**Background**
Owners of off-grid cabins, boathouses and radio huts charge a 48 V battery from solar panels and run short in winter. They want a small vertical axis wind turbine, with its own short mast, for a flat roof or a plinth. Wind there is gusty and changes direction, and people often live below.

**Goals**
- Start unaided in 3 m/s of wind from any side.
- Deliver at least 80 W at 11 m/s and 500 W at 22 m/s.
- Survive gusts of 40 m/s.
- Stay braked, unattended, in a lasting 24 m/s.
- Not overspeed if the battery or controller is lost.
- Let one person stop it by hand, padlock it stopped, and lock the rotor for service in up to 12 m/s.
- Let the generator be exchanged without taking down the mast.
- Keep the rotor's shaking out of the building.

**Constraints**
- 1,500 turbines a year.
- Rotor no more than 600 mm across; total height no more than 2.8 m; blades at least 1 m above the foundation, clear of parapets and snow. The installer keeps people out of the blades' reach.
- No more than 50 kg with the mast, for two people to carry.
- Air from -20 to 40 °C; generator and electrical box to IP65.
- Foundation: four M12 anchors on a 240 mm circle, standing 100 mm proud.
- The charge controller stands apart. It has a three-phase input on a three-pole M23 plug, and steps up low voltages.
- The site's earth lead ends in an M8 lug.
- The maker has a general engineering works with machining, sheet metal, welding, moulding, composites, winding and finishing, and uses outside foundries, forges, extruders and catalogue suppliers.

The designer's answer:

**What the wind gives, and what it demands**

The two ends of the wind range pull against each other. At 3 m/s the wind's pressure is only 5.6 Pa, so a small rotor has a few tenths of a newton metre to start with. In a gust the same rotor is a sail on a pole. I design for 45 m/s instead of the 40 asked, which is 1,266 Pa.

A lift rotor with slender blades would harvest more from the same space, but it has almost no torque at standstill, and starting unaided is the first goal. I take a drag rotor: two hollow scoops, which the wind pushes harder into than on their backs. Straight scoops have positions where they hardly pull, and they kick twice a turn along their whole height. I twist them 185° over 1,300 mm, so that some hollow always faces the wind.

For size, a scoop rotor turns about 18% of the wind's power into shaft power. At 11 m/s that is 150 W per square metre. A rotor 527 mm across and 1,275 mm high has 0.67 m², so it gives about 100 W, and about 90 W after the generator. Filling the allowed envelope above my generator, 0.6 by 1.6 m, would give 0.96 m². I return to why I don't.

In the gust, 0.67 m² at a drag coefficient of 1.9 takes 1.6 kN, centred 1,830 mm above the foundation. That force sizes nearly everything below the blades.

**A generator that must not hold the rotor back**

At 3 m/s the rotor has about 0.3 N m (5.6 Pa × 0.67 m² × 0.26 m × 0.3). The generator needs 13.3 N m at 500 rpm for 600 W. If an iron-toothed one cogs with only 4% of that, it takes 0.53 N m, and even the largest rotor the brief allows would have just 0.48. A gearbox would shrink the generator, but its drag comes off the same 0.3 N m. So I drive directly and leave the iron out of the stator: twelve coils cast in an 8 mm epoxy disc stand between two turning steel discs with sixteen magnets each. The air gap is 1 mm on each side.

The magnets are 8 mm thick and fill the drum from radius 53 to 94 mm. That is generous for 600 W, but I also want the generator as the brake. A friction brake would need an actuator, would wear, and would stand in the weather. Shorting the three phases needs only a switch, and I estimate 130 N m from 500 rpm. In a lasting 24 m/s the scoops pull about 19 N m, which takes 12 A at 1.6 N m per ampere. The winding then loses 3 × 12² × 0.33 Ω = 143 W. At an estimated 0.53 K/W it sits 76 K above the air, or 116 °C on the hottest day, so class 220 enamel and a hot-cured epoxy of class H, which is 180 °C, have room.

**Which part stands still**

A turning shaft running down into the mast could have widely spaced bearings, but its rotating joint would face up into the rain. I turn it over: a hollow spindle stands still and the casing turns round it. The upper casing is a bell with a closed crown, and every joint of the drum faces down. The stator is fixed, so its leads go down through the spindle without slip rings.

The price is a short bearing base. Two double-row 4208 bearings sit 62 mm apart, and the gust loads the upper one with 1.6 kN × 762 / 62 = 19.7 kN, against a static rating of 32.5 kN. The envelope-filling rotor would catch 2.3 kN higher up and load it with 35 kN. At the 40 m/s asked it would still pass, with 27 kN, but I keep the margin, since I expect the smaller rotor to reach the output asked. The spindle, 40 mm with a 14.5 mm bore, bends to about 200 MPa, so it is quenched and tempered 42CrMo4. The lower bearing is located and sets the air gaps; the upper one floats by 0.5 mm. C4 clearance keeps the balls free when frost shrinks the aluminium casings.

**A shaft that bends at every turn**

The wind's push stays put while the shaft turns, so its bending reverses each revolution. I keep welds out of it. A plain 60 × 2.5 mm S355 tube is bonded over a 130 mm stub on a ductile iron hub, and the lowest cross bolt pins it. At the stub's end the tube sees 1.6 kN × 0.5 m = 800 N m, or 128 MPa. The hub goes on the casing with six M8 screws.

Five cast A356 arms, 300 mm and 42.7° apart, carry both blades. One M6 cross bolt holds each. A spacer inside takes the bolt's load past the near walls to the far one, so tightening doesn't squash the tube.

The blades are 2.5 mm of woven glass in epoxy, five plies infused in a one-sided helical mould. Section and twist are constant, so a cured blade screws out of the mould, and later winds down over the arms the same way. Each has ten M6 screws with brass bushes, which keep the screws from crushing the laminate, and rubber cushions between flat pad and curved blade.

**Making 1,500 a year**

That number pays for gravity dies for casings, arms and switch box, with 3° of draft on the sides that stay as cast. Hub and base flange are sand cast in ductile iron. Flat metal pieces are laser cut; spindle, carrier and lock bolt are turned. Bearings, magnets, seals, switch, connectors and rubber mounts are bought.

**Mast, foot and switch**

The mast is a 76.1 × 5 mm tube. Above the gussets the gust bends it with 2.7 kN m, or 144 MPa nominal; I expect about 215 MPa locally. Bolted rigidly to a roof it would pass on every beat of the scoops, so the foot plate sits between rubber rings on the four anchors. I estimate a sway at 4.6 Hz with 7% damping, which the scoops meet at 140 rpm, in light wind.

The stop switch is a padlockable cam switch in a box on the mast. It connects the phases either to the M23 socket or to each other. A shorting plug, fitted by hand, closes the socket while the controller's plug is out. For service, a 12 mm bolt then slides up 8 mm into one of six long slots under the casing. In the gust a locked rotor pulls 67 N m, which is 1.34 kN on the bolt and 290 MPa in its 17-4PH. Its thumb screw alone would let anyone free the rotor while someone works on it. So the raised bolt also takes a padlock, through a 7 mm hole in it and another in a steel plate welded beside it under the mast flange. With a 6 mm shackle the bolt can sink by about 1.2 mm, of the 5.5 mm that it stands in its slot.

**Putting it together**

The mast is welded, coated and anchored first. On the bench the stator is pressed and keyed on the spindle, the lower casing slides on from below, and the upper casing comes down on three jacking screws against the magnets' pull. Cover, base flange and nut close the generator. It drops onto four M12 studs while its cable is plugged in and fed down the mast. Box, lid and lock follow. The wind rotor is built and balanced as a unit and goes on last.

**Check against the brief**

- Start at 3 m/s from any side: to be tested; I expect about 2 m/s.
- Output: to be tested; I expect 90 W at 11 m/s and 600 W at 22 m/s.
- Gust of 40 m/s: to be tested. I sized for 45 m/s, where the blades see an estimated 195 of 300 MPa and the worst rubber mount 1.6 kN × 1.79 m / 0.24 m = 11.9 kN. With its share of the weight that is 12 kN, the whole of its peak rating; at 40 m/s it is 9.5 kN. The mast leans about 3° on its rubber, and the sharp gusset toes may yield locally, so the stress there has to be worked out before release, and the toes reshaped if the welds could crack.
- Braked in a lasting 24 m/s: to be tested; 116 °C calculated. Above roughly 27 m/s the winding slowly overheats, so someone must lock the rotor before such a storm.
- No overspeed with the load lost: missed. Switch and shorting plug brake the rotor, but only if somebody uses them. If the controller fails open, nothing limits the speed, and I expect the arms to yield from about 1,400 rpm, which 22 m/s can reach. I accepted this to avoid a second, automatic brake, but with people living below it needs one before release: the phases must short by themselves, without the controller's help, when it or the battery is lost. The cable carries only the three phases, so the rising voltage of a runaway has to trip it. Still to be worked out are that voltage, a part that bears more than the 100 A of a stop from 500 rpm at first and 16 A after, as the other contacts do, and how it stays shorted when the creeping rotor gives less than a volt. The model doesn't have this brake.
- Stopping by hand and padlocking: not yet shown down to a standstill. The padlocked switch holds the rotor to a creep, about 8 rpm in 10 m/s; only the bolt stops it fully, and once raised it takes a padlock of its own, which keeps it about 4.3 mm deep in its slot. Locking in 12 m/s: to be tested, as the bolt must find a slot while the rotor creeps. The blow as it catches the rotor isn't in the 290 MPa and must be calculated first.
- Generator exchange: met, after the wind rotor is off, with the lock bolt, four nuts and a plug in the mast.
- Shaking kept from the building: not shown. At higher speeds the rubber should hold the beat back, but at 140 rpm it passes on about 1 / (2 × 0.07) = 7 times what a rigid foot would. The force that reaches the roof there has to be worked out, and other mounts chosen if it is too much; then comes the test.
- Rotor about 531 mm across its screw heads, 2,487 mm overall, blades from 1,192 mm: met, against 600 mm, 2,800 mm and at least 1,000 mm.
- Mass: met. The pieces add up to about 45 kg, which is over the 40 kg I had budgeted but inside the limit of 50 kg.
- -20 to 40 °C and IP65: to be tested.
- Anchors, M23 plug and M8 earth lug: they fit. The mounts sit on the 240 mm circle and stack 79 mm high, which leaves 21 of the anchors' 100 mm for lock nuts; the socket is a three-pole M23 and the earth bolt an M8. Still to be asked of the buyer is whether the anchors and roof bear a pull of about 9.3 kN each in 40 m/s.
- 1,500 a year: not costed. The processes suit it, but 3,000 infused blades a year need several moulds.

design.py (build123d, millimetres) builds the pieces and their assembly, and ends with product, the parts list, where each made piece names the folder of its shop programs. Its other words: bodies: what moves as one, the first standing still; joins: how the copies of a body hold; joints: a tree, each at 0 in the pose drawn; after: joints that move first; holds_by: the pair that keeps a setting, or hand, or load; stops: copies that meet at the end of a range; order: each copy with the way it comes from, and how far; show: about six seconds of the product at work; stands: false if it is held, hung or bolted down; mounted: what a wall, door or bench holds; comes_out: pulls right out; in_place: wound, tied or threaded where it sits; carries: the load of its use; yearly: how many are made in a year; spec: the ratings, loads, sizes and flows of such a product; drives: what moves each axis; tools: tool points with their payload; harnesses: wires and cables with their ends, holds and runs, cut to length; fills: oil, gas, sand, potting or vacuum in a vessel, not drawn; tolerances: datums, sizes and fits that matter, by piece. Part 1 of 3:

FILE: design.py
"""Helical two-blade wind turbine with a coreless disc generator, 48 V, 600 W, on a flanged mast."""

import math

from build123d import *


UP = (Align.CENTER, Align.CENTER, Align.MIN)
DOWN = (Align.CENTER, Align.CENTER, Align.MAX)
ABOVE, BELOW = [0, 0, 1], [0, 0, -1]
PITCH = {3: 0.5, 4: 0.7, 5: 0.8, 6: 1.0, 8: 1.25, 10: 1.5, 12: 1.75}  # ISO 261 coarse
FINE_PITCH = 1.5
CLEAR = {3: 3.4, 4: 4.5, 5: 5.5, 6: 6.6, 8: 9.0, 12: 13.5}  # ISO 273 medium
SINK = {5: 11.2, 8: 18}  # countersinks for ISO 10642
TAP_DRILL = {3: 2.5, 4: 3.3, 5: 4.2, 6: 5.0, 8: 6.8, 10: 8.5, 12: 10.2}
WASHER_T, LOCK_T = 1.6, {6: 1.6, 8: 2, 12: 2.5}  # ISO 7089 and ISO 7093 in M6 and M8; DIN 127
DRILL_POINT, RUN_OUT = 118, 1.6  # degrees; pitches drilled past a thread
CAST_DRAFT = 3
CAST_FILLET = 3

# Mast, heights from the floor
MAST_H = 1000  # to the flange joint
MAST_D = 76.1
MAST_WALL = 5
MAST_PLAY = 0.4  # in the holes that take tube and bosses for welding
MAST_SHORT = 6  # each tube end stops short of the face, for the inner weld
FLANGE_D, MAST_FLANGE_T = 125, 14
FLANGE_PCD, FLANGE_STUDS, FLANGE_ANGLE, FLANGE_M = 100, 4, 45, 12
STUD_END, STUD_L = 15, 30  # DIN 939: its short end fills the mast flange
FOOT_W, FOOT_T, FOOT_CORNER = 72, 15, 50  # a cross, with a gusset and a rubber mount on each arm
ANCHOR_PCD, ANCHORS = 240, 4  # M12 anchors of the site, 100 proud, with lock nuts
# Each mount is two rubber rings with the foot between them; the anchor draws their washers down on a sleeve, which sets their squeeze.
MOUNT_D, MOUNT_FREE, MOUNT_FITTED, MOUNT_SPIGOT, MOUNT_SPIGOT_L = 64, 30, 27, 32, 7
MOUNT_WASHER_D, MOUNT_WASHER_T, MOUNT_SLEEVE_D, MOUNT_BORE = 68, 5, 18, 13
FOOT_Z, MOUNT_SLEEVE_L = MOUNT_WASHER_T + MOUNT_FITTED, FOOT_T + 2 * MOUNT_FITTED
MAST_Z = FOOT_Z + MAST_SHORT
MAST_L = MAST_H - MAST_SHORT - MAST_Z
GUSSET_W, GUSSET_H, GUSSET_T, GUSSET_TOE = 42, 110, 8, 8  # the survival gust takes the tube above them to 215 MPa
SOCKET_Z, SOCKET_ANGLE = 185, -135  # above the gussets, which leaves room for its weld
SOCKET_BOSS_D, SOCKET_BOSS_L, SOCKET_BORE, SOCKET_FACE = 40, 46, 23, 70
SOCKET_FLANGE, SOCKET_FLANGE_T, SOCKET_HOLES, SOCKET_M = 28, 3, 22.6, 3  # M23 square flange
SOCKET_D, SOCKET_L, SOCKET_BACK = 23, 22, 8
CONTACT_D, CONTACT_PCD = 2, 10
SHORTING_D, SHORTING_L, SHORTING_GRIP = 27, 22, 9
EARTH_Z, EARTH_ANGLE = 200, 45
EARTH_BOSS_D, EARTH_BOSS_L, EARTH_M, EARTH_TAP = 20, 22, 8, 15
EARTH_PILOT_D, EARTH_PILOT_L = 10, 3

# Switch box, from the middle of the socket boss's face, with Z outward and Y upward
BOX_L, BOX_W, BOX_H, BOX_X, BOX_WALL = 134, 72, 58, -13, 4
BOX_CORNER, BOX_POST = 6, 12  # each corner is filled for a lid screw
BOX_PAD_D, BOX_PAD_T, BOX_PCD, BOX_M, BOX_TAP = 42, 8, 32, 4, 10
BOX_BOTTOM = (BOX_PAD_T - BOX_WALL) / 2
GASKET_T, GASKET_FITTED, LID_T = 3, 2, 4  # of sponge, so that the lid stays flat between its corner screws
LID_Z = BOX_H + GASKET_FITTED
LID_TOP = LID_Z + LID_T
SOCKET_X, SWITCH_X = 24, -38
SWITCH_D, SWITCH_L, SWITCH_PLATE, SWITCH_PLATE_T, SWITCH_HOLES = 44, 54, 60, 5, 48
SWITCH_SHAFT, SWITCH_THROW, KNOB_D, KNOB_T, KNOB_W, KNOB_H, PADLOCK_HOLE = 6, 90, 42, 6, 12, 24, 7
TERMINAL_ANGLE, TERMINAL_Z, TERMINAL_PITCH = 30, 32, 13

# Generator, heights from the middle of the stator
GEN_Z = MAST_H + 95
CASING_ANGLE = 20  # where the first rib stands
DRUM_D, DRUM_H, DRUM_BORE, DRUM_WALL = 220, 44, 200, 4
DRUM_TOP = DRUM_H / 2
ROOM_TOP = DRUM_TOP - DRUM_WALL
BOSS_D, BOSS_TOP, BOSS_BOTTOM = 117, 43, -41
LOWER_BOSS_D, BAND_TOP = 121, -33.5  # as cast, above a turned band for the lathe's jaws
RIBS, RIB_W, RIB_R, RIB_TOP, BOSS_EDGE = 6, 15, 96, 38, 0.5
UPPER_BOSS_D, UPPER_RIB_H, LOWER_RIB_H = BOSS_D + 2 * BOSS_EDGE, RIB_TOP - DRUM_TOP, -DRUM_TOP - BAND_TOP
RIM_PCD, RIM_SCREWS, RIM_M, RIM_TAP = 210, 8, 4, 12  # one for each pair of poles, so that the casings match at every hole
JACKS, JACK_M = 3, 5  # jacking holes
SPIGOT_H = 8
PILOT_PLAY = 0.05  # about the mean of H7/g6
CORD, GLAND_DEEP, GLAND_W = 2, 1.5, 2.7  # O-ring grooves to ISO 3601-2
RING_LEAD, RING_LEAD_L = 0.7, 2  # eases the O-ring into the drum
BEARING_BORE, BEARING_D, BEARING_W, BEARING_SPLIT, BEARING_CORNER = 40, 80, 23, 54, 1.1  # double-row 4208 to ISO 15
HOUSING_FIT = 0.02  # N6 on the outer rings, which turn; the standing inner rings are a slip fit
# The lower bearing is located both ways and sets the air gaps; the upper one floats on the spindle.
UPPER_BEARING_Z, LOWER_BEARING_Z = 23, -39  # the survival gust loads them with 19.7 and 18.1 kN, of a static 32.5
UPPER_STOP, LOWER_STOP = UPPER_BEARING_Z + BEARING_W, LOWER_BEARING_Z + BEARING_W  # the shoulders that they are pressed up to
SHOULDER_BORE, SHOULDER_D, SHOULDER_T = 72, 85, 3  # shoulders and cover touch the outer rings only
END_PLAY, FLOAT = 0.2, 0.5  # under the lower outer ring and the upper inner ring
PILOT_D, PILOT_H, CROWN_T = 114, 8, 4  # the upper casing's closed crown centres the hub
BOTTOM_COVER_T, COVER_RELIEF = 6, 0.5
GEN_TOP, GEN_BOTTOM = BOSS_TOP + PILOT_H, BOSS_BOTTOM - BOTTOM_COVER_T
BOSS_PCD, COVER_M, COVER_TAP = 100, 5, 11.5
SEAL_BORE, SEAL_D, SEAL_W, SEAL_STOP_D = 50, 62, 5, 58  # springless for a light start, its lip toward the weather
SEAL_LEAD_D, SEAL_LEAD_L = 46.4, 3.5  # lead-in to DIN 3760

# Base flange and spindle
BASE_Z, BASE_T, NECK_D = MAST_H - GEN_Z, 14, 55
BASE_SPOT_D = 22  # sinks the spring washers
BASE_PILOT_D, BASE_PILOT_H = 76, 2  # enters the mast flange
SET_SCREW_Z, SET_SCREW_ANGLE, SET_SCREW_M, SET_SCREW_L = -63, -45, 10, 8
FLAT_R, FLAT_L = 18.5, 14
SLIP_FIT = 0.02  # g6, in the neck and both bearings
NECK_CORD, NECK_GLAND_DEEP, NECK_GLAND_W = 1.5, 1.15, 2.1  # its O-ring shuts the way from the set screw along the spindle
SPINDLE_BOTTOM, SPINDLE_TOP = -111, 45.5
SEAT_FILLET = 0.8  # under the bearings' corner of 1.1
CENTRE_D, CENTRE_ANGLE = 6, 60  # centre hole for grinding
NUT_M, NUT_D, NUT_H = 35, 52, 11
THREAD_TOP, RELIEF_D, RELIEF_W = -95, 32.7, 3  # DIN 76
COLLAR_D, COLLAR_TOP = 52, -13.5
STATOR_SEAT, STATOR_FIT, UPPER_SHOULDER_D = 48, 0.06, 47  # H7/t6
KEY_W, KEY_H, KEY_L, KEY_SUNK, KEYWAY_DEEP = 8, 7, 18, 4, 3.3  # DIN 6885 A in slots N9 and JS9, of a size that suits the carrier's wall
KEY_ANGLE, KEY_GAP = SET_SCREW_ANGLE, 0.3  # in line with the flat, opposite the leads, and clear of the shim
UNDERCUT_D, UNDERCUT_W = 47.4, 2  # the grinding wheel's run-out, so that the shim lies flat
SHIM_D, SHIM_T = 60, 0.5  # DIN 988
SPINDLE_BORE, GLAND_M, GLAND_TAP, GLAND_L = 14.5, 16, 12, 25
LEAD_Z, LEAD_HOLE, LEAD_ANGLE = 8.5, 11, 135
BORE_TOP = LEAD_Z + LEAD_HOLE / 2 + 1
CABLE_D = 8.5  # 3 x 2.5 mm2
GROMMET_BORE, GROMMET_L, GROMMET_HEAD, GROMMET_HEAD_T = 8.5, 12, 14, 1.5

# Rotor lock: a bolt behind the neck slides up through both flanges into one of six slots of the bottom cover.
BOLT_R, BOLT_ANGLE, BOLT_D, BOLT_L, BOLT_TRAVEL = 50, 100, 12, 100, 8
BOLT_GUIDE, BOLT_PASS, BOLT_NOSE, BOLT_GAP = 12.2, 14, 9, 2.5
BOLT_TOP, CATCH_Z = GEN_BOTTOM - BOLT_GAP, BASE_Z + BASE_T / 2
SLOT_W, SLOT_ARC = 10, 20  # long, so that the bolt finds one while the braked rotor creeps
SLOT_ANGLES = [(k + 0.5) * 360 / RIBS for k in range(RIBS)]
HANDLE_D, HANDLE_L, HANDLE_Z = 5, 50, 7 - BOLT_L
# A padlock holds the bolt up, through it and a plate that hangs beside it from the mast flange.
PADLOCK_PLATE_W, PADLOCK_PLATE_H, PADLOCK_PLATE_T, PADLOCK_PLATE_OFF, PADLOCK_DROP = 14, 20, 5, 8, 11
PADLOCK_Z = BASE_Z - MAST_FLANGE_T - PADLOCK_DROP - BOLT_TOP - BOLT_TRAVEL  # in line with the plate's hole once the bolt is up
# The thumb screw's dog sits in one of two dimples. Two turns free the bolt, and the dog then stops it at the ends of its flat.
CATCH_M, CATCH_L, CATCH_HEAD, CATCH_HEAD_T, CATCH_TURNS, DOG_D, DOG_L = 5, 12, 20, 4, 2, 3.5, 2.75
BOLT_FLAT, DIMPLE_D, DIMPLE_DEEP = 1.3, 3.6, 1.2
BOLT_FLAT_L = BOLT_TRAVEL + DIMPLE_D + 0.1

# Magnet rotors and stator: 16 poles, 12 coils in star. They fill the drum, because the generator is also the brake.
POLES, MAGNET_L, MAGNET_T, MAGNET_R, MAGNET_GAP, MAGNET_CORNER = 16, 41, 8, 73.5, 2.4, 1  # arc segments
IRON_D, IRON_BORE, IRON_T = 192, 86, 5
IRON_RECESS, IRON_PLAY = 1.5, 0.4  # each casing centres its disc by the rim
IRON_PCD, IRON_SCREWS, IRON_ANGLE, IRON_M, IRON_TAP = 98, 8, 7.5, 4, 7.7
CAGE_T, CAGE_PLAY = 2.5, 0.4
IRON_FACE = ROOM_TOP - IRON_T
AIR_GAP = 1
STATOR_TOP = IRON_FACE - MAGNET_T - AIR_GAP
STATOR_D, SKIN_T = 197, 0.2
TROUGH_D, TROUGH_Z = 91, -1.5  # the links and their joints are potted in the trough
STATOR_HUB_D, STATOR_HUB_Z = 87, -9.2
COILS, COIL_R, COIL_EYE, COIL_LEG, COIL_GAP, COIL_CORNER = 12, 72, 21.6, 13.5, 2.1, 1.5
COIL_T = 2 * (STATOR_TOP - SKIN_T)
# Each coil is two pancakes, wound outward from the middle of one ribbon, which changes level in the eye. Both tails so end outside, at the trough, and cross no turn.
# Over its enamel the ribbon is 3.66 x 0.49: 27 layers take 13.2 of the leg, and both pancakes with 0.1 of aramid paper between them 7.4 of the thickness.
COIL_TURNS, COIL_WIRE = 53, (3.6, 0.44)  # class 220 enamel; 0.24 ohm a phase when cold
VOLTS_PER_RPM = 0.056  # of a phase without load, with warm magnets; 1.6 N m for each ampere
COIL_STEP = 360 / COILS
CARRIER_D, CARRIER_WEB_D, CARRIER_WEB_T, CARRIER_WEB_Z = 66, 84, 3, -7  # pressed on, and keyed against the braking torque
CARRIER_KEYS, CARRIER_KEY_D, CARRIER_KEY_PCD = 12, 5, 75  # the resin keys through these
CARRIER_Z = COLLAR_TOP + SHIM_T

# Wind rotor, heights from the floor
HUB_Z, HUB_D, HUB_T, HUB_SKIRT, HUB_EDGE = GEN_Z + GEN_TOP, 125, 10, 7.5, 2
HUB_PCD, HUB_SCREWS, HUB_ANGLE, HUB_M, HUB_TAP = 96, 6, 40, 8, 17  # between the blades' lower edges, with 70 of room for a torque wrench
DRAIN_W, DRAIN_DEEP, DRAIN_ANGLE = 5, 2, HUB_ANGLE + 180 / HUB_SCREWS  # lets rain out of the shaft
SLEEVE_D, SLEEVE_FILLET = 65, 4
SHAFT_D, SHAFT_WALL, SHAFT_L, SHAFT_Z = 60, 2.5, 1265, 1200  # drawn tube to EN 10305-1; its bending reverses at every turn, so it has no weld
STUB_L, STUB_PLAY, HUB_BORE = 130, 0.6, 45  # the stub carries the shaft's foot, whose bore stays bare; its limits leave 0.33 to 0.83 for the epoxy
STUB_D, STUB_FOOT = SHAFT_D - 2 * SHAFT_WALL - STUB_PLAY, SHAFT_Z - HUB_Z
HUB_TOP = STUB_FOOT + STUB_L
CAP_T, CAP_L, CAP_WALL, CAP_GRIP = 3, 9, 2, 0.08
BLADE_Z, BLADE_H, BLADE_TWIST = 1192, 1300, 185
BLADE_T = 2.5
BLADE_STATIONS = range(0, BLADE_H + 1, 50)  # heights of its sections
TRIM_H, TRIM_SLOPE = 1275, 7  # the top edge rises from the arms' line to the scoop's back
# The scoop's section is two tangent arcs: a tight one round the shaft and a flat one to the tip.
ROOT_CENTRE, ROOT_R, TIP_R = (67, -42), 122, 215
ROOT_ANGLE, BLEND_ANGLE, TIP_ANGLE = -199, -78, -8
TIERS, TIER_Z, TIER_PITCH, TIER_ANGLE = 5, 1244, 300, -156
TWIST = BLADE_TWIST / BLADE_H  # degrees a millimetre
ARM_D, ARM_OFFSET = 19, 15
PAD_D, PAD_L, PAD_FLARE = 26, 5, 34
ARM_ROOT_D, ARM_ROOT_X, ARM_FLARE_X, ARM_FILLET = 27, 44, 150, 2  # the root swells with the bending that the blades' spin gives it
ARM_HUB_D, ARM_HUB_H, ARM_BORE, ARM_LEAD = 80, 34, 60.8, 1  # the bore passes over the coated shaft
PIP_D, PIP_H, PIP_R = 4, 1, 35  # a cast pip marks the arm's top
ARM_BORE_SHIFT = (ARM_BORE - SHAFT_D) / 2  # so that the arm runs true once it is drawn against the shaft
LUG_D, LUG_L, LUG_ANGLE = 20, 30, 171
TIP_STOCK, LUG_STOCK = 6, 2.5  # cast on for facing the pads
CROSS_M, CROSS_ANGLE, CROSS_GRIP, CROSS_SPOT = 6, 90, 76, 16
# The spacer passes the near walls of arm and shaft, so that the cross bolt clamps their far walls together
SPACER_D, SPACER_BORE, SPACER_NOSE, SPACER_HOLE, SPACER_PROUD = 10, 6.4, 6.8, 10.5, 1
SPACER_SEAT = SHAFT_D / 2 - SHAFT_WALL
SPACER_L = SPACER_SEAT + CROSS_GRIP / 2 + SPACER_PROUD
BLADE_M, BLADE_TAP = 6, 14
CUSHION_D, CUSHION_T, SEAT_RISE = 20, 3, 2.6  # squeezed 13 to 27%, it presses the curved blade against its washer
BUSH_D, BUSH_PLAY, BUSH_L = 10, 0.5, SEAT_RISE + BLADE_T  # keeps the screw from crushing the blade
BLADE_WASHER_D, BLADE_WASHER_BORE = 18, 6.4  # ISO 7093


def polar(r, angle, z=0):
    return Vector(r * math.cos(math.radians(angle)), r * math.sin(math.radians(angle)), z)


def circle_of(pcd, count, z=0, start=0):
    return [polar(pcd / 2, start + 360 * k / count, z) for k in range(count)]


def corners_of(length, width, x=0, z=0):
    return [Vector(x, 0, z) + corner.position for corner in GridLocations(length, width, 2, 2).local_locations]


def radial(r, angle, z):
    """A place whose Z points away from the turbine's axis, with Y upward."""
    return Plane(polar(r, angle, z), x_dir=polar(1, angle + 90), z_dir=polar(1, angle)).location


def facing(points, way):
    """Places at these points on a face that looks up (1) or down (-1)."""
    return [Location(p, (0 if way > 0 else 180, 0, 0)) for p in points]


def blade_seat(centre, radius, angle):
    """The middle of a pad's face, Z along the twisted scoop's outward normal."""
    out = polar(1, angle)
    point = Vector(centre) + out * radius
    normal = (out - Vector(0, 0, math.radians(TWIST) * point.cross(out).Z)).normalized()
    return Plane(point - normal * SEAT_RISE, x_dir=polar(1, angle + 90), z_dir=normal).location


def tier(z):
    return Location((0, 0, z), (0, 0, TIER_ANGLE + TWIST * (z - TIER_Z)))


TIP_CENTRE = Vector(ROOT_CENTRE) + polar(ROOT_R - TIP_R, BLEND_ANGLE)
TIP_SEAT = blade_seat(TIP_CENTRE, TIP_R, math.degrees(math.asin((-ARM_OFFSET - TIP_CENTRE.Y) / TIP_R)))
ROOT_SEAT = blade_seat(ROOT_CENTRE, ROOT_R, LUG_ANGLE)
SIDES = [Rot(0, 0, 0), Rot(0, 0, 180)]
TIER_PLACES = [tier(TIER_Z + k * TIER_PITCH) for k in range(TIERS)]
CROSS_SEATS = [side * radial(CROSS_GRIP / 2, CROSS_ANGLE, 0) for side in SIDES]
HUB_PLACE = Location((0, 0, HUB_Z), (0, 0, CASING_ANGLE))
BOLT_PLACE = Location(polar(BOLT_R, BOLT_ANGLE, BOLT_TOP), (0, 0, BOLT_ANGLE))
KEY_SEAT = radial(STATOR_SEAT / 2 - KEY_SUNK, KEY_ANGLE, CARRIER_Z + KEY_GAP + KEY_L / 2)
BLADE_TOP = Pos(0, 0, TRIM_H) * Rot(0, 0, TWIST * TRIM_H) * Rot(-TRIM_SLOPE, 0, 0)

# Tapped holes: their mouths, thread and depth
MAST_FLANGE_TAPS = (facing(circle_of(FLANGE_PCD, FLANGE_STUDS, MAST_FLANGE_T, FLANGE_ANGLE), 1), FLANGE_M, MAST_FLANGE_T)
BOX_TAPS = (facing(circle_of(BOX_PCD, 4, 0, 45), 1), BOX_M, BOX_TAP)
LID_TAPS = (facing(corners_of(BOX_L - 2 * BOX_CORNER, BOX_W - 2 * BOX_CORNER, BOX_X, BOX_H), 1), BOX_M, BOX_TAP)
SOCKET_TAPS = (facing(corners_of(SOCKET_HOLES, SOCKET_HOLES, SOCKET_X, LID_TOP), 1), SOCKET_M, LID_T)
SWITCH_TAPS = (facing(corners_of(SWITCH_HOLES, SWITCH_HOLES, SWITCH_X, LID_TOP), 1), BOX_M, LID_T)
CATCH_TAPS = ([radial(FLANGE_D / 2, BOLT_ANGLE, CATCH_Z)], CATCH_M, FLANGE_D / 2 - BOLT_R - BOLT_D / 4)
EARTH_TAPS = ([Pos(0, 0, EARTH_BOSS_L)], EARTH_M, EARTH_TAP)
NECK_TAPS = ([radial(NECK_D / 2, SET_SCREW_ANGLE, SET_SCREW_Z)], SET_SCREW_M, NECK_D / 2 - FLAT_R)
HUB_TAPS = (facing(circle_of(HUB_PCD, HUB_SCREWS, GEN_TOP, HUB_ANGLE), 1), HUB_M, HUB_TAP)
BOTTOM_COVER_TAPS = (facing(circle_of(BOSS_PCD, RIBS, BOSS_BOTTOM), -1), COVER_M, COVER_TAP)
RIM_TAPS = (facing(circle_of(RIM_PCD, RIM_SCREWS, -ROOM_TOP), -1), RIM_M, RIM_TAP)
JACK_TAPS = (facing(circle_of(RIM_PCD, JACKS, -ROOM_TOP, 180 / RIM_SCREWS), 1), JACK_M, DRUM_WALL)
UPPER_IRON_TAPS = (facing(circle_of(IRON_PCD, IRON_SCREWS, ROOM_TOP, IRON_ANGLE), -1), IRON_M, IRON_TAP)
LOWER_IRON_TAPS = (facing(circle_of(IRON_PCD, IRON_SCREWS, -ROOM_TOP, IRON_ANGLE), 1), IRON_M, IRON_TAP)

# Plain holes: their mouths
BASE_HOLES = facing(circle_of(FLANGE_PCD, FLANGE_STUDS, BASE_Z + BASE_T, FLANGE_ANGLE), 1)
BOLT_GUIDE_HOLE, BOLT_PASS_HOLE = (Pos(polar(BOLT_R, BOLT_ANGLE, z)) for z in (BASE_Z + BASE_T, MAST_FLANGE_T))
BOLT_FLAT_SEAT = radial(BOLT_D / 2 - BOLT_FLAT, 0, CATCH_Z - BOLT_TOP - BOLT_TRAVEL / 2)
DIMPLES = [Pos(0, 0, way * BOLT_TRAVEL / 2) * BOLT_FLAT_SEAT for way in (1, -1)]
HANDLE_HOLE = radial(BOLT_D / 2, 90, HANDLE_Z)
BOLT_PADLOCK_HOLE = radial(BOLT_D / 2, 90, PADLOCK_Z)
BOX_HOLES = [mouth * Pos(0, 0, BOX_PAD_T) for mouth in BOX_TAPS[0]]
CARRIER_HOLES = facing(circle_of(CARRIER_KEY_PCD, CARRIER_KEYS, CARRIER_WEB_Z + CARRIER_WEB_T), 1)
IRON_HOLES = facing(circle_of(IRON_PCD, IRON_SCREWS, IRON_T), 1)
RIM_HOLES = facing(circle_of(RIM_PCD, RIM_SCREWS, -ROOM_TOP), 1)
HUB_HOLES = facing(circle_of(HUB_PCD, HUB_SCREWS, HUB_T, HUB_ANGLE), 1)
BOTTOM_COVER_SINKS = [mouth * Pos(0, 0, BOTTOM_COVER_T) for mouth in BOTTOM_COVER_TAPS[0]]
SHAFT_HOLES = [place * radial(SHAFT_D / 2, CROSS_ANGLE, -SHAFT_Z) for place in TIER_PLACES]
STUB_HOLE = HUB_PLACE.inverse() * TIER_PLACES[0] * radial(STUB_D / 2, CROSS_ANGLE, 0)
BLADE_HOLES = [tier(BLADE_Z).inverse() * place * seat * Pos(0, 0, BUSH_L) for place in TIER_PLACES for seat in (TIP_SEAT, ROOT_SEAT)]


def drill_point(d, angle=DRILL_POINT):
    return d / 2 / math.tan(math.radians(angle / 2))


def drafted(height):
    return height * math.tan(math.radians(CAST_DRAFT))


def drilled(d, depth):
    """What a drill takes away, with its point."""
    with BuildPart() as hole:
        revolve(half_section((0, 1), (0, -depth - drill_point(d)), (d / 2, -depth), (d / 2, 1)), Axis.Z)
    return hole.part


def tapped(*groups):
    """What tapped holes take away: the thread, plain at its major diameter, and the tap drill's run-out."""
    holes = []
    for mouths, d, depth in groups:
        core, floor = TAP_DRILL[d], depth + RUN_OUT * PITCH[d]
        with BuildPart() as hole:
            revolve(half_section((0, 1), (0, -floor - drill_point(core)), (core / 2, -floor), (core / 2, -depth), (d / 2, -depth), (d / 2, 1)), Axis.Z)
        holes += [mouth * hole.part for mouth in mouths]
    return holes


def threads(*groups):
    return [{"male": False, "d": d, "pitch": PITCH[d], "from": mouth.position, "to": (mouth * Pos(0, 0, -depth)).position}
            for mouths, d, depth in groups for mouth in mouths]


def half_section(*corners):
    """The half section of a turned piece, from corners (r, z); a third number rounds the corner, or chamfers it if negative."""
    with BuildSketch(Plane.XZ) as section:
        with BuildLine():
            Polyline([c[:2] for c in corners], close=True)
        make_face()
        for r, z, size in (c for c in corners if len(c) == 3):
            corner = section.vertices().sort_by_distance((r, z, 0))[0]
            if size > 0:
                fillet(corner, size)
            else:
                chamfer(corner, -size)
    return section.sketch


def ring(bore, d, height):
    with BuildPart() as part:
        with BuildSketch():
            Circle(d / 2)
            Circle(bore / 2, mode=Mode.SUBTRACT)
        extrude(amount=height)
    return part.part


# ---------------------------------------------------------------- Mast

def make_foot_plate():
    with BuildPart() as part:
        with BuildSketch() as cross:
            SlotCenterToCenter(ANCHOR_PCD, FOOT_W)
            SlotCenterToCenter(ANCHOR_PCD, FOOT_W, rotation=90)
            fillet(cross.vertices().sort_by_distance((0, 0, 0))[:ANCHORS], FOOT_CORNER)
            Circle((MAST_D + MAST_PLAY) / 2, mode=Mode.SUBTRACT)
            with PolarLocations(ANCHOR_PCD / 2, ANCHORS):
                Circle(MOUNT_SPIGOT / 2, mode=Mode.SUBTRACT)
        extrude(amount=FOOT_T)
    return part.part


def make_gusset():
    with BuildPart() as part:
        with BuildSketch():  # the snipped corner clears the tube's weld
            Polygon((GUSSET_TOE, 0), (GUSSET_W, 0), (GUSSET_W, GUSSET_TOE), (GUSSET_TOE, GUSSET_H), (0, GUSSET_H), (0, GUSSET_TOE), align=None)
        extrude(amount=GUSSET_T)
    return part.part


def make_mast_tube():
    with BuildPart() as part:
        add(ring(MAST_D - 2 * MAST_WALL, MAST_D, MAST_L))
        with Locations(radial(0, SOCKET_ANGLE, SOCKET_Z - MAST_Z)):
            Cylinder((SOCKET_BOSS_D + MAST_PLAY) / 2, MAST_D, align=UP, mode=Mode.SUBTRACT)
        with Locations(radial(0, EARTH_ANGLE, EARTH_Z - MAST_Z)):
            Cylinder(EARTH_PILOT_D / 2, MAST_D, align=UP, mode=Mode.SUBTRACT)
    return part.part


def make_mast_flange():
    with BuildPart() as part:
        add(ring(MAST_D + MAST_PLAY, FLANGE_D, MAST_FLANGE_T))
        add(tapped(MAST_FLANGE_TAPS), mode=Mode.SUBTRACT)
        with Locations(BOLT_PASS_HOLE):
            Hole(BOLT_PASS / 2)
    return part.part


def make_padlock_plate():
    """It hangs from the middle of its top edge."""
    with BuildPart() as part:
        with BuildSketch():
            Rectangle(PADLOCK_PLATE_W, PADLOCK_PLATE_H, align=(Align.CENTER, Align.MAX))
            with Locations((0, -PADLOCK_DROP)):
                Circle(PADLOCK_HOLE / 2, mode=Mode.SUBTRACT)
        extrude(amount=PADLOCK_PLATE_T)
    return part.part


def make_socket_boss():
    with BuildPart() as part:
        revolve(half_section((SOCKET_BORE / 2, -SOCKET_BOSS_L, -2), (SOCKET_BOSS_D / 2, -SOCKET_BOSS_L, -0.5),
                             (SOCKET_BOSS_D / 2, 0, -0.5), (SOCKET_BORE / 2, 0, -0.5)), Axis.Z)
        add(tapped(BOX_TAPS), mode=Mode.SUBTRACT)
    return part.part


def make_earth_boss():
    pilot = (EARTH_PILOT_D - MAST_PLAY) / 2
    with BuildPart() as part:
        revolve(half_section((0, -EARTH_PILOT_L), (pilot, -EARTH_PILOT_L), (pilot, 0), (EARTH_BOSS_D / 2, 0),
                             (EARTH_BOSS_D / 2, EARTH_BOSS_L, -0.5), (0, EARTH_BOSS_L)), Axis.Z)
        add(tapped(EARTH_TAPS), mode=Mode.SUBTRACT)
    return part.part


def box_opening():
    with BuildSketch() as opening:
        with Locations((BOX_X, 0)):
            Rectangle(BOX_L - 2 * BOX_WALL, BOX_W - 2 * BOX_WALL)
        chamfer(opening.vertices(), BOX_POST)
        fillet(opening.vertices(), BOX_CORNER)
    return opening.sketch


def box_room(stock=0):
    """The hollow of the switch box, with the pad for its gland standing in the floor."""
    opening, floor = box_opening(), BOX_BOTTOM + BOX_WALL
    with BuildPart() as room:
        extrude(Pos(0, 0, BOX_H) * opening, amount=floor - BOX_H, taper=CAST_DRAFT)
        fillet(room.edges().group_by(Axis.Z)[0], CAST_FILLET)
        Cone(BOX_PAD_D / 2 + 2 * BOX_PAD_T, BOX_PAD_D / 2, BOX_PAD_T, align=UP, mode=Mode.SUBTRACT)
        if stock:
            extrude(Pos(0, 0, BOX_H) * opening, amount=stock, taper=-CAST_DRAFT)
    return room.part


def box_casting(stock=0):
    """With that stock on its rim and its pad."""
    room = box_room(stock)
    with BuildPart() as part:
        with BuildSketch(Pos(BOX_X, 0, BOX_H + stock)):
            RectangleRounded(BOX_L + 2 * drafted(stock), BOX_W + 2 * drafted(stock), BOX_CORNER + drafted(stock))
        extrude(amount=BOX_BOTTOM - BOX_H - stock, taper=CAST_DRAFT)
        fillet(part.edges().group_by(Axis.Z)[0], 2.5)
        with Locations((0, 0, -stock)):
            Cone(BOX_PAD_D / 2 - 2 * stock, BOX_PAD_D / 2 + 2 * BOX_WALL, BOX_WALL + stock, align=UP)
        add(room, mode=Mode.SUBTRACT)
    return part.part


def make_switch_box():
    """Its pad is bedded in sealant on the socket boss, and carries a gland that stands in the boss's bore."""
    casting = box_casting()
    with BuildPart() as part:
        add(casting)
        Hole(GLAND_M / 2)
        with Locations(*BOX_HOLES):
            Hole(CLEAR[BOX_M] / 2)
        add(tapped(LID_TAPS), mode=Mode.SUBTRACT)
    return part.part


def lid_outline():
    with BuildSketch() as outline:
        with Locations((BOX_X, 0)):
            RectangleRounded(BOX_L, BOX_W, BOX_CORNER)
        with Locations(*(mouth * Pos(0, 0, -BOX_H) for mouth in LID_TAPS[0])):
            Circle(CLEAR[BOX_M] / 2, mode=Mode.SUBTRACT)
    return outline.sketch


def make_lid_gasket():
    outline, opening = lid_outline(), box_opening()
    with BuildPart() as part:
        with BuildSketch():
            add(outline)
            add(opening, mode=Mode.SUBTRACT)
        extrude(amount=GASKET_T)
    return part.part


def lid_blank():
    outline = lid_outline()
    with BuildPart() as part:
        with BuildSketch(Plane.XY.offset(LID_Z)):
            add(outline)
            for x, d in ((SWITCH_X, SWITCH_D + 1), (SOCKET_X, SOCKET_BORE)):
                with Locations((x, 0)):
                    Circle(d / 2, mode=Mode.SUBTRACT)
        extrude(amount=LID_T)
    return part.part


def make_box_lid():
    blank = lid_blank()
    with BuildPart() as part:
        add(blank)
        add(tapped(SOCKET_TAPS, SWITCH_TAPS), mode=Mode.SUBTRACT)
    return part.part


def square_flange(across, thickness, corner, holes, screw_d):
    with BuildPart() as part:
        with BuildSketch():  # flange and gasket in one
            RectangleRounded(across, across, corner)
            with GridLocations(holes, holes, 2, 2):
                Circle(CLEAR[screw_d] / 2, mode=Mode.SUBTRACT)
        extrude(amount=thickness)
    return part.part


def make_stop_switch():
    """Cam changeover switch. It passes the three phases on to the socket, or to three terminals that are bridged."""
    flange = square_flange(SWITCH_PLATE, SWITCH_PLATE_T, 5, SWITCH_HOLES, BOX_M)
    with BuildPart() as part:
        add(flange)
        Cylinder(SWITCH_D / 2, SWITCH_L, align=DOWN)  # its sunk terminals are not drawn
        with Locations((0, 0, SWITCH_PLATE_T)):
            Hole(SWITCH_SHAFT / 2 + 0.05, KNOB_H / 2 + 1)
    return part.part


def make_switch_knob():
    with BuildPart() as part:
        Box(KNOB_W, KNOB_D, KNOB_H, align=UP)
        Cylinder(KNOB_D / 2, KNOB_T, align=UP)
        revolve(half_section((0, 0), (KNOB_D / 2, 0), (KNOB_D / 2 - 2, KNOB_H, 4), (0, KNOB_H)), Axis.Z, mode=Mode.INTERSECT)
        Cylinder(SWITCH_SHAFT / 2, KNOB_H / 2, align=DOWN)
        with Locations(Location((0, KNOB_D / 4, (KNOB_T + KNOB_H) / 2), (0, 90, 0))):
            Hole(PADLOCK_HOLE / 2)
    return part.part


def make_output_socket():
    """M23 flange receptacle with three shrouded contacts."""
    flange = square_flange(SOCKET_FLANGE, SOCKET_FLANGE_T, 2, SOCKET_HOLES, SOCKET_M)
    back, neck, well = SOCKET_BORE / 2 - 0.2, SOCKET_D / 2 - 1, SOCKET_D / 2 - 2
    with BuildPart() as part:
        add(flange)
        revolve(half_section((0, -SOCKET_BACK), (back, -SOCKET_BACK, -0.5), (back, 0), (neck, 0), (neck, SOCKET_L / 2), (SOCKET_D / 2, SOCKET_L / 2),
                             (SOCKET_D / 2, SOCKET_L, -0.5), (well, SOCKET_L), (well, SOCKET_L - 3), (0, SOCKET_L - 3)), Axis.Z)
        with Locations(*circle_of(CONTACT_PCD, 3, SOCKET_L, 90)):
            Hole(CONTACT_D / 2, 12)
    return part.part


def make_shorting_plug():
    """Its three pins are bridged. It shuts the socket whenever the controller's plug is out, so that the rotor is braked however the switch stands."""
    with BuildPart() as part:
        revolve(half_section((0, 0), (SOCKET_D / 2, 0), (SOCKET_D / 2, -SHORTING_GRIP), (SHORTING_D / 2, -SHORTING_GRIP, -0.5),
                             (SHORTING_D / 2, SHORTING_L - SHORTING_GRIP, 2), (0, SHORTING_L - SHORTING_GRIP)), Axis.Z)
        with Locations(*circle_of(CONTACT_PCD, 3, 0, 90)):
            Cylinder(CONTACT_D / 2, SHORTING_GRIP, align=DOWN)
    return part.part


# ---------------------------------------------------------------- Generator, standing parts

def make_base_flange():
    """Its neck carries the spindle and clamps the lower bearing's inner ring; the lip seal runs on it."""
    bore, neck_top, pilot_z = BEARING_BORE / 2, GEN_BOTTOM - 1, BASE_Z - BASE_PILOT_H
    rebate, floor = bore + NECK_GLAND_DEEP, LOWER_BEARING_Z - NECK_GLAND_W
    with BuildPart() as part:
        revolve(half_section((bore, pilot_z, -1), (BASE_PILOT_D / 2, pilot_z, -0.5), (BASE_PILOT_D / 2, BASE_Z),
                             (FLANGE_D / 2, BASE_Z, -1), (FLANGE_D / 2, BASE_Z + BASE_T, -1), (NECK_D / 2, BASE_Z + BASE_T, 4),
                             (NECK_D / 2, neck_top, -0.5), (SEAL_BORE / 2, neck_top, 0.8), (SEAL_BORE / 2, LOWER_BEARING_Z - SEAL_LEAD_L),
                             (SEAL_LEAD_D / 2, LOWER_BEARING_Z), (rebate, LOWER_BEARING_Z, -0.2), (rebate, floor), (bore, floor)), Axis.Z)
        with Locations(*BASE_HOLES):
            CounterBoreHole(CLEAR[FLANGE_M] / 2, BASE_SPOT_D / 2, LOCK_T[FLANGE_M])
        with Locations(BOLT_GUIDE_HOLE):
            Hole(BOLT_GUIDE / 2)
        add(tapped(NECK_TAPS, CATCH_TAPS), mode=Mode.SUBTRACT)
    return part.part


def make_lock_bolt():
    """It hangs from its tip, with its flat toward +X."""
    with BuildPart() as part:
        revolve(half_section((0, -BOLT_L), (BOLT_D / 2, -BOLT_L, -1), (BOLT_D / 2, -BOLT_TRAVEL, -0.5), (BOLT_NOSE / 2, -BOLT_TRAVEL, 0.5),
                             (BOLT_NOSE / 2, 0, -1), (0, 0)), Axis.Z)
        with Locations(BOLT_FLAT_SEAT):
            Box(BOLT_D, BOLT_FLAT_L, BOLT_D, align=UP, mode=Mode.SUBTRACT)
        with Locations(*DIMPLES):
            Hole(DIMPLE_D / 2, DIMPLE_DEEP)
        with Locations(HANDLE_HOLE):
            Hole(HANDLE_D / 2)
        with Locations(BOLT_PADLOCK_HOLE):
            Hole(PADLOCK_HOLE / 2)
    return part.part


def make_spindle():
    seat, stator_seat = (BEARING_BORE - SLIP_FIT) / 2, (STATOR_SEAT + STATOR_FIT) / 2
    relief_top, shoulder, key = THREAD_TOP + RELIEF_W, UPPER_BEARING_Z - FLOAT, make_stator_key()
    with BuildPart() as part:
        revolve(half_section(
            (GLAND_M / 2, SPINDLE_BOTTOM), (NUT_M / 2, SPINDLE_BOTTOM, -1.5), (NUT_M / 2, THREAD_TOP),
            (RELIEF_D / 2, THREAD_TOP), (RELIEF_D / 2, relief_top), (seat, relief_top, -1), (seat, LOWER_STOP, SEAT_FILLET),
            (COLLAR_D / 2, LOWER_STOP, -0.5), (COLLAR_D / 2, COLLAR_TOP), (UNDERCUT_D / 2, COLLAR_TOP),
            (UNDERCUT_D / 2, COLLAR_TOP + UNDERCUT_W), (stator_seat, COLLAR_TOP + UNDERCUT_W),
            (stator_seat, TROUGH_Z), (UPPER_SHOULDER_D / 2, TROUGH_Z + 1), (UPPER_SHOULDER_D / 2, shoulder, -0.3),
            (seat, shoulder, SEAT_FILLET), (seat, SPINDLE_TOP, -1), (CENTRE_D / 2, SPINDLE_TOP), (0, SPINDLE_TOP - drill_point(CENTRE_D, CENTRE_ANGLE)),
            (0, BORE_TOP + drill_point(SPINDLE_BORE)), (SPINDLE_BORE / 2, BORE_TOP), (SPINDLE_BORE / 2, SPINDLE_BOTTOM + GLAND_TAP),
            (GLAND_M / 2, SPINDLE_BOTTOM + GLAND_TAP)), Axis.Z)
        with Locations(radial(0, LEAD_ANGLE, LEAD_Z)):  # the leads' way in
            Cylinder(LEAD_HOLE / 2, COLLAR_D, align=UP, mode=Mode.SUBTRACT)
        with Locations(radial(FLAT_R, SET_SCREW_ANGLE, SET_SCREW_Z)):  # flat for the set screw
            Box(BEARING_BORE, FLAT_L, FLAT_L, align=UP, mode=Mode.SUBTRACT)
        with Locations(KEY_SEAT):
            add(key, mode=Mode.SUBTRACT)
    return part.part


def make_stator_carrier():
    web_top = CARRIER_WEB_Z + CARRIER_WEB_T
    with BuildPart() as part:
        revolve(half_section((STATOR_SEAT / 2, CARRIER_Z, -0.5), (CARRIER_D / 2, CARRIER_Z), (CARRIER_D / 2, CARRIER_WEB_Z),
                             (CARRIER_WEB_D / 2, CARRIER_WEB_Z), (CARRIER_WEB_D / 2, web_top), (CARRIER_D / 2, web_top),
                             (CARRIER_D / 2, TROUGH_Z), (STATOR_SEAT / 2, TROUGH_Z, -0.3)), Axis.Z)
        with Locations(*CARRIER_HOLES):
            Hole(CARRIER_KEY_D / 2)
        with Locations(KEY_SEAT):
            Box(KEY_W, 2 * KEY_L, KEY_SUNK + KEYWAY_DEEP, align=UP, mode=Mode.SUBTRACT)
    return part.part


def coil_eye(grown=0):
    """The wedge that a coil is wound on, about its middle."""
    half = math.radians(COIL_STEP / 2)
    inner, outer = ((COIL_R + x) * math.tan(half) - (COIL_LEG + COIL_GAP / 2) / math.cos(half) for x in (-COIL_EYE / 2, COIL_EYE / 2))
    with BuildSketch() as eye:
        Polygon((-COIL_EYE / 2, -inner), (COIL_EYE / 2, -outer), (COIL_EYE / 2, outer), (-COIL_EYE / 2, inner), align=None)
        fillet(eye.vertices(), COIL_CORNER)
        if grown:
            offset(amount=grown)
    return eye.sketch


def make_coil():
    outline, eye = coil_eye(COIL_LEG), coil_eye()
    with BuildPart() as part:
        with BuildSketch(Plane.XY.offset(-COIL_T / 2)):
            add(outline)
            add(eye, mode=Mode.SUBTRACT)
        extrude(amount=COIL_T)
    return part.part


COIL_ANGLES = [LEAD_ANGLE + (k - 1) * COIL_STEP for k in range(COILS)]
COIL_PLACES = [Location(polar(COIL_R, a), (0, 0, a)) for a in COIL_ANGLES]
SKIN_PLACES = [Pos(0, 0, -STATOR_TOP), Pos(0, 0, COIL_T / 2)]


def make_stator_skin():
    """Glass laminate over one face of the coils. The mould's pins place the coils through its windows, where air passes afterwards."""
    eye = coil_eye()
    with BuildPart() as part:
        with BuildSketch():
            Circle(STATOR_D / 2)
            Circle(TROUGH_D / 2, mode=Mode.SUBTRACT)
            with Locations(*COIL_PLACES):
                add(eye, mode=Mode.SUBTRACT)
        extrude(amount=SKIN_T)
    return part.part


def make_stator_disc():
    """The resin between the skins. It closes round each coil, and only the tails come through into the trough."""
    outline, carrier, face = coil_eye(COIL_LEG), make_stator_carrier(), COIL_T / 2
    with BuildPart() as part:
        revolve(half_section((CARRIER_D / 2, STATOR_HUB_Z), (STATOR_HUB_D / 2, STATOR_HUB_Z), (TROUGH_D / 2, -face), (STATOR_D / 2, -face),
                             (STATOR_D / 2, face), (TROUGH_D / 2, face), (TROUGH_D / 2, TROUGH_Z), (CARRIER_D / 2, TROUGH_Z)), Axis.Z)
        add(carrier, mode=Mode.SUBTRACT)
        with BuildSketch():
            with Locations(*COIL_PLACES):
                add(outline)
        extrude(amount=STATOR_TOP, both=True, mode=Mode.SUBTRACT)
    return part.part


# ---------------------------------------------------------------- Generator, turning parts

def ribbed_boss(d, height):
    """The outside of a bearing boss, d across at its top, in a star of sloping ribs. It stands on z = 0, where its fillets run out in the web."""
    sunk = 0.1
    with BuildPart() as part:
        with Locations((0, 0, -sunk)):
            Cylinder(DRUM_D / 2, DRUM_WALL, align=DOWN)
        with BuildSketch(Plane.XY.offset(-sunk)) as star:
            Circle(d / 2 + drafted(height))
            with PolarLocations(0, RIBS):
                Rectangle(RIB_R + 2 * CAST_FILLET, RIB_W, align=(Align.MIN, Align.CENTER))
            fillet(star.vertices(), CAST_FILLET)
        extrude(amount=height + 1, taper=CAST_DRAFT)
        fillet(part.faces().filter_by(Plane.XY).sort_by(Axis.Z)[1].inner_wires()[0].edges(), CAST_FILLET)
        revolve(half_section((BOSS_PCD / 2, 0), (RIB_R, 0), (d / 2 - BOSS_EDGE, height), (BOSS_PCD / 2, height)), Axis.Z, mode=Mode.INTERSECT)
    return part.part


def make_upper_casing():
    """The bell: its crown is closed, and its only joint faces down, out of the rain."""
    seat, recess, ledge = (BEARING_D - HOUSING_FIT) / 2, (IRON_D + IRON_PLAY) / 2, ROOM_TOP - IRON_RECESS
    pilot, ceiling, star = (PILOT_D - PILOT_PLAY) / 2, GEN_TOP - CROWN_T, ribbed_boss(UPPER_BOSS_D, UPPER_RIB_H)
    with BuildPart() as part:
        revolve(half_section(
            (seat, ROOM_TOP, -1), (recess, ROOM_TOP), (recess, ledge, -0.5), (DRUM_BORE / 2, ledge, CAST_FILLET),
            (DRUM_BORE / 2, RING_LEAD_L - ROOM_TOP), (DRUM_BORE / 2 + RING_LEAD, -ROOM_TOP), (DRUM_D / 2, -ROOM_TOP, -0.3), (DRUM_D / 2, DRUM_TOP, 2),
            (BOSS_D / 2 - 1, DRUM_TOP), (BOSS_D / 2, RIB_TOP), (BOSS_D / 2 - drafted(BOSS_TOP - RIB_TOP), BOSS_TOP),
            (pilot, BOSS_TOP), (pilot, GEN_TOP, -0.5), (0, GEN_TOP), (0, ceiling), (SHOULDER_BORE / 2 - 1, ceiling),
            (SHOULDER_BORE / 2, UPPER_STOP), (seat, UPPER_STOP)), Axis.Z)
        with Locations((0, 0, DRUM_TOP)):
            add(star)
        add(tapped(HUB_TAPS, RIM_TAPS, UPPER_IRON_TAPS), mode=Mode.SUBTRACT)
    return part.part


CASING_RING_Z = -ROOM_TOP + SPIGOT_H / 2

def make_lower_casing():
    """Its shoulder rests the rotor's weight on the lower bearing."""
    seat, recess, shoulder_top = (BEARING_D - HOUSING_FIT) / 2, (IRON_D + IRON_PLAY) / 2, LOWER_STOP + SHOULDER_T
    rebate, star = BEARING_D / 2 + GLAND_W, ribbed_boss(LOWER_BOSS_D, LOWER_RIB_H)
    spigot, spigot_top, groove = (DRUM_BORE - PILOT_PLAY) / 2, SPIGOT_H - ROOM_TOP, DRUM_BORE / 2 - GLAND_DEEP
    with BuildPart() as part:
        revolve(half_section(
            (seat, BOSS_BOTTOM + GLAND_DEEP, -0.3), (rebate, BOSS_BOTTOM + GLAND_DEEP), (rebate, BOSS_BOTTOM), (BOSS_D / 2, BOSS_BOTTOM),
            (BOSS_D / 2, -DRUM_TOP), (DRUM_D / 2, -DRUM_TOP, 1), (DRUM_D / 2, -ROOM_TOP, -0.3),
            (spigot, -ROOM_TOP), (spigot, CASING_RING_Z - GLAND_W / 2), (groove, CASING_RING_Z - GLAND_W / 2),
            (groove, CASING_RING_Z + GLAND_W / 2), (spigot, CASING_RING_Z + GLAND_W / 2), (spigot, spigot_top, -0.5),
            (recess, spigot_top, -0.5), (recess, -ROOM_TOP), (SHOULDER_D / 2, -ROOM_TOP), (SHOULDER_D / 2, shoulder_top),
            (SHOULDER_BORE / 2, shoulder_top), (SHOULDER_BORE / 2, LOWER_STOP), (seat, LOWER_STOP)), Axis.Z)
        with Locations(Location((0, 0, -DRUM_TOP), (180, 0, 0))):
            add(star)
        with Locations(*RIM_HOLES):
            Hole(CLEAR[RIM_M] / 2)
        add(tapped(BOTTOM_COVER_TAPS, JACK_TAPS, LOWER_IRON_TAPS), mode=Mode.SUBTRACT)
    return part.part


def make_bottom_cover():
    """Carries the lip seal and keeps the rotor from lifting. Its slots, outside the O-ring, take the lock bolt."""
    spigot, top = (BEARING_D - 2 * PILOT_PLAY) / 2, LOWER_BEARING_Z - END_PLAY
    with BuildPart() as part:
        revolve(half_section((SEAL_D / 2, GEN_BOTTOM, -0.5), (BOSS_D / 2, GEN_BOTTOM, -0.5), (BOSS_D / 2, BOSS_BOTTOM), (spigot, BOSS_BOTTOM),
                             (spigot, top, -0.3), (SHOULDER_BORE / 2, top), (SHOULDER_BORE / 2, top - COVER_RELIEF), (SEAL_STOP_D / 2, top - COVER_RELIEF),
                             (SEAL_STOP_D / 2, GEN_BOTTOM + SEAL_W), (SEAL_D / 2, GEN_BOTTOM + SEAL_W)), Axis.Z)
        with Locations(*BOTTOM_COVER_SINKS):
            CounterSinkHole(CLEAR[COVER_M] / 2, SINK[COVER_M] / 2, counter_sink_angle=90)
        with BuildSketch(Plane.XY.offset(GEN_BOTTOM)):
            for angle in SLOT_ANGLES:
                with BuildLine(mode=Mode.PRIVATE) as middle:
                    CenterArc((0, 0), BOLT_R, angle - SLOT_ARC / 2, SLOT_ARC)
                SlotArc(middle.edge(), SLOT_W)
        extrude(amount=BOTTOM_COVER_T, mode=Mode.SUBTRACT)
    return part.part


def make_magnet_disc():
    with BuildPart() as part:
        add(ring(IRON_BORE, IRON_D, IRON_T))
        with Locations(*IRON_HOLES):
            Hole(CLEAR[IRON_M] / 2)
    return part.part


def magnet_outline(grown=0):
    """An arc segment about its own middle; the gaps between neighbours are parallel."""
    half = 180 / POLES
    apex = Vector((MAGNET_GAP / 2 - grown) / math.sin(math.radians(half)) - MAGNET_R, 0)
    with BuildSketch() as outline:
        Polygon(apex, apex + polar(IRON_D, -half), apex + polar(IRON_D, half), align=None)
        with Locations((-MAGNET_R, 0)):
            Circle(MAGNET_R + MAGNET_L / 2 + grown, mode=Mode.INTERSECT)
            Circle(MAGNET_R - MAGNET_L / 2 - grown, mode=Mode.SUBTRACT)
        fillet(outline.vertices(), MAGNET_CORNER)
    return outline.sketch


def make_magnet_cage():
    """Spaces the magnets and holds them in against their spin."""
    window = magnet_outline(CAGE_PLAY / 2)
    with BuildPart() as part:
        with BuildSketch():
            Circle(IRON_D / 2)
            Circle(IRON_BORE / 2, mode=Mode.SUBTRACT)
            with PolarLocations(MAGNET_R, POLES, 180 / POLES):
                add(window, mode=Mode.SUBTRACT)
            with PolarLocations(IRON_PCD / 2, IRON_SCREWS):
                Circle(CLEAR[IRON_M] / 2, mode=Mode.SUBTRACT)
        extrude(amount=CAGE_T)
    return part.part


# ---------------------------------------------------------------- Wind rotor

def make_rotor_hub():
    """Flange, sleeve and stub in one. Its skirt pilots it on the casing's crown; rain leaves the shaft by its bore and the groove under it."""
    with BuildPart() as part:
        revolve(half_section((HUB_BORE / 2, 0), (PILOT_D / 2, 0), (PILOT_D / 2, -HUB_SKIRT, -0.5), (HUB_D / 2, -HUB_SKIRT, -0.5),
                             (HUB_D / 2, HUB_T, -HUB_EDGE), (SLEEVE_D / 2, HUB_T, SLEEVE_FILLET), (SLEEVE_D / 2, STUB_FOOT, -1),
                             (STUB_D / 2, STUB_FOOT), (STUB_D / 2, HUB_TOP, -1), (HUB_BORE / 2, HUB_TOP, -3)), Axis.Z)
        with Locations(*HUB_HOLES):
            CounterSinkHole(CLEAR[HUB_M] / 2, SINK[HUB_M] / 2, counter_sink_angle=90)
        with Locations(STUB_HOLE):
            Hole(SPACER_HOLE / 2, CROSS_GRIP)
        with Locations(Location((0, 0, DRAIN_DEEP), (0, 0, DRAIN_ANGLE))):
            Box(HUB_D, DRAIN_W, DRAIN_DEEP + HUB_SKIRT, align=(Align.MIN, Align.CENTER, Align.MAX), mode=Mode.SUBTRACT)
    return part.part


def make_rotor_shaft():
    """Its cross holes set the arms' heights and angles; the larger drill's point leaves the spacer's seat in the far wall."""
    seat = drilled(SPACER_HOLE, SHAFT_D / 2 + SPACER_SEAT)
    with BuildPart() as part:
        add(ring(SHAFT_D - 2 * SHAFT_WALL, SHAFT_D, SHAFT_L))
        with Locations(*SHAFT_HOLES):
            add(seat, mode=Mode.SUBTRACT)
            Hole(CLEAR[CROSS_M] / 2, CROSS_GRIP)
    return part.part


def make_cross_spacer():
    """Its nose has the angle of a drill's point."""
    apex = SPACER_L + drill_point(SPACER_HOLE)
    with BuildPart() as part:
        revolve(half_section((SPACER_BORE / 2, 0), (SPACER_D / 2, 0, -0.2), (SPACER_D / 2, apex - drill_point(SPACER_D)),
                             (SPACER_NOSE / 2, apex - drill_point(SPACER_NOSE)), (SPACER_BORE / 2, apex - drill_point(SPACER_NOSE))), Axis.Z)
    return part.part


def arm_outline(pad):
    end = pad + PAD_L + TIP_STOCK
    with BuildSketch() as outline:
        with BuildLine():
            Polyline((ARM_ROOT_X, ARM_ROOT_D / 2), (0, ARM_ROOT_D / 2), (0, 0), (end + drafted(PAD_D), 0), (end, PAD_D / 2), (pad, PAD_D / 2))
            TangentArc((pad - PAD_FLARE, ARM_D / 2), (pad, PAD_D / 2), tangent=(1, 0))
            Line((ARM_FLARE_X, ARM_D / 2), (pad - PAD_FLARE, ARM_D / 2))
            TangentArc((ARM_FLARE_X, ARM_D / 2), (ARM_ROOT_X, ARM_ROOT_D / 2), tangent=(-1, 0))
        make_face()
    return outline.sketch


def lug():
    end = LUG_L + LUG_STOCK
    with BuildPart() as part:
        with BuildSketch(Plane.XZ.rotated((0, 0, 45))):
            with BuildLine():
                Polyline((LUG_D / 2, 0), (LUG_D / 2, end), (0, end + drafted(LUG_D)), (0, -LUG_D / 2))
                CenterArc((0, 0), LUG_D / 2, -90, 90)
            make_face()
        revolve(axis=Axis.Z)
    return part.part
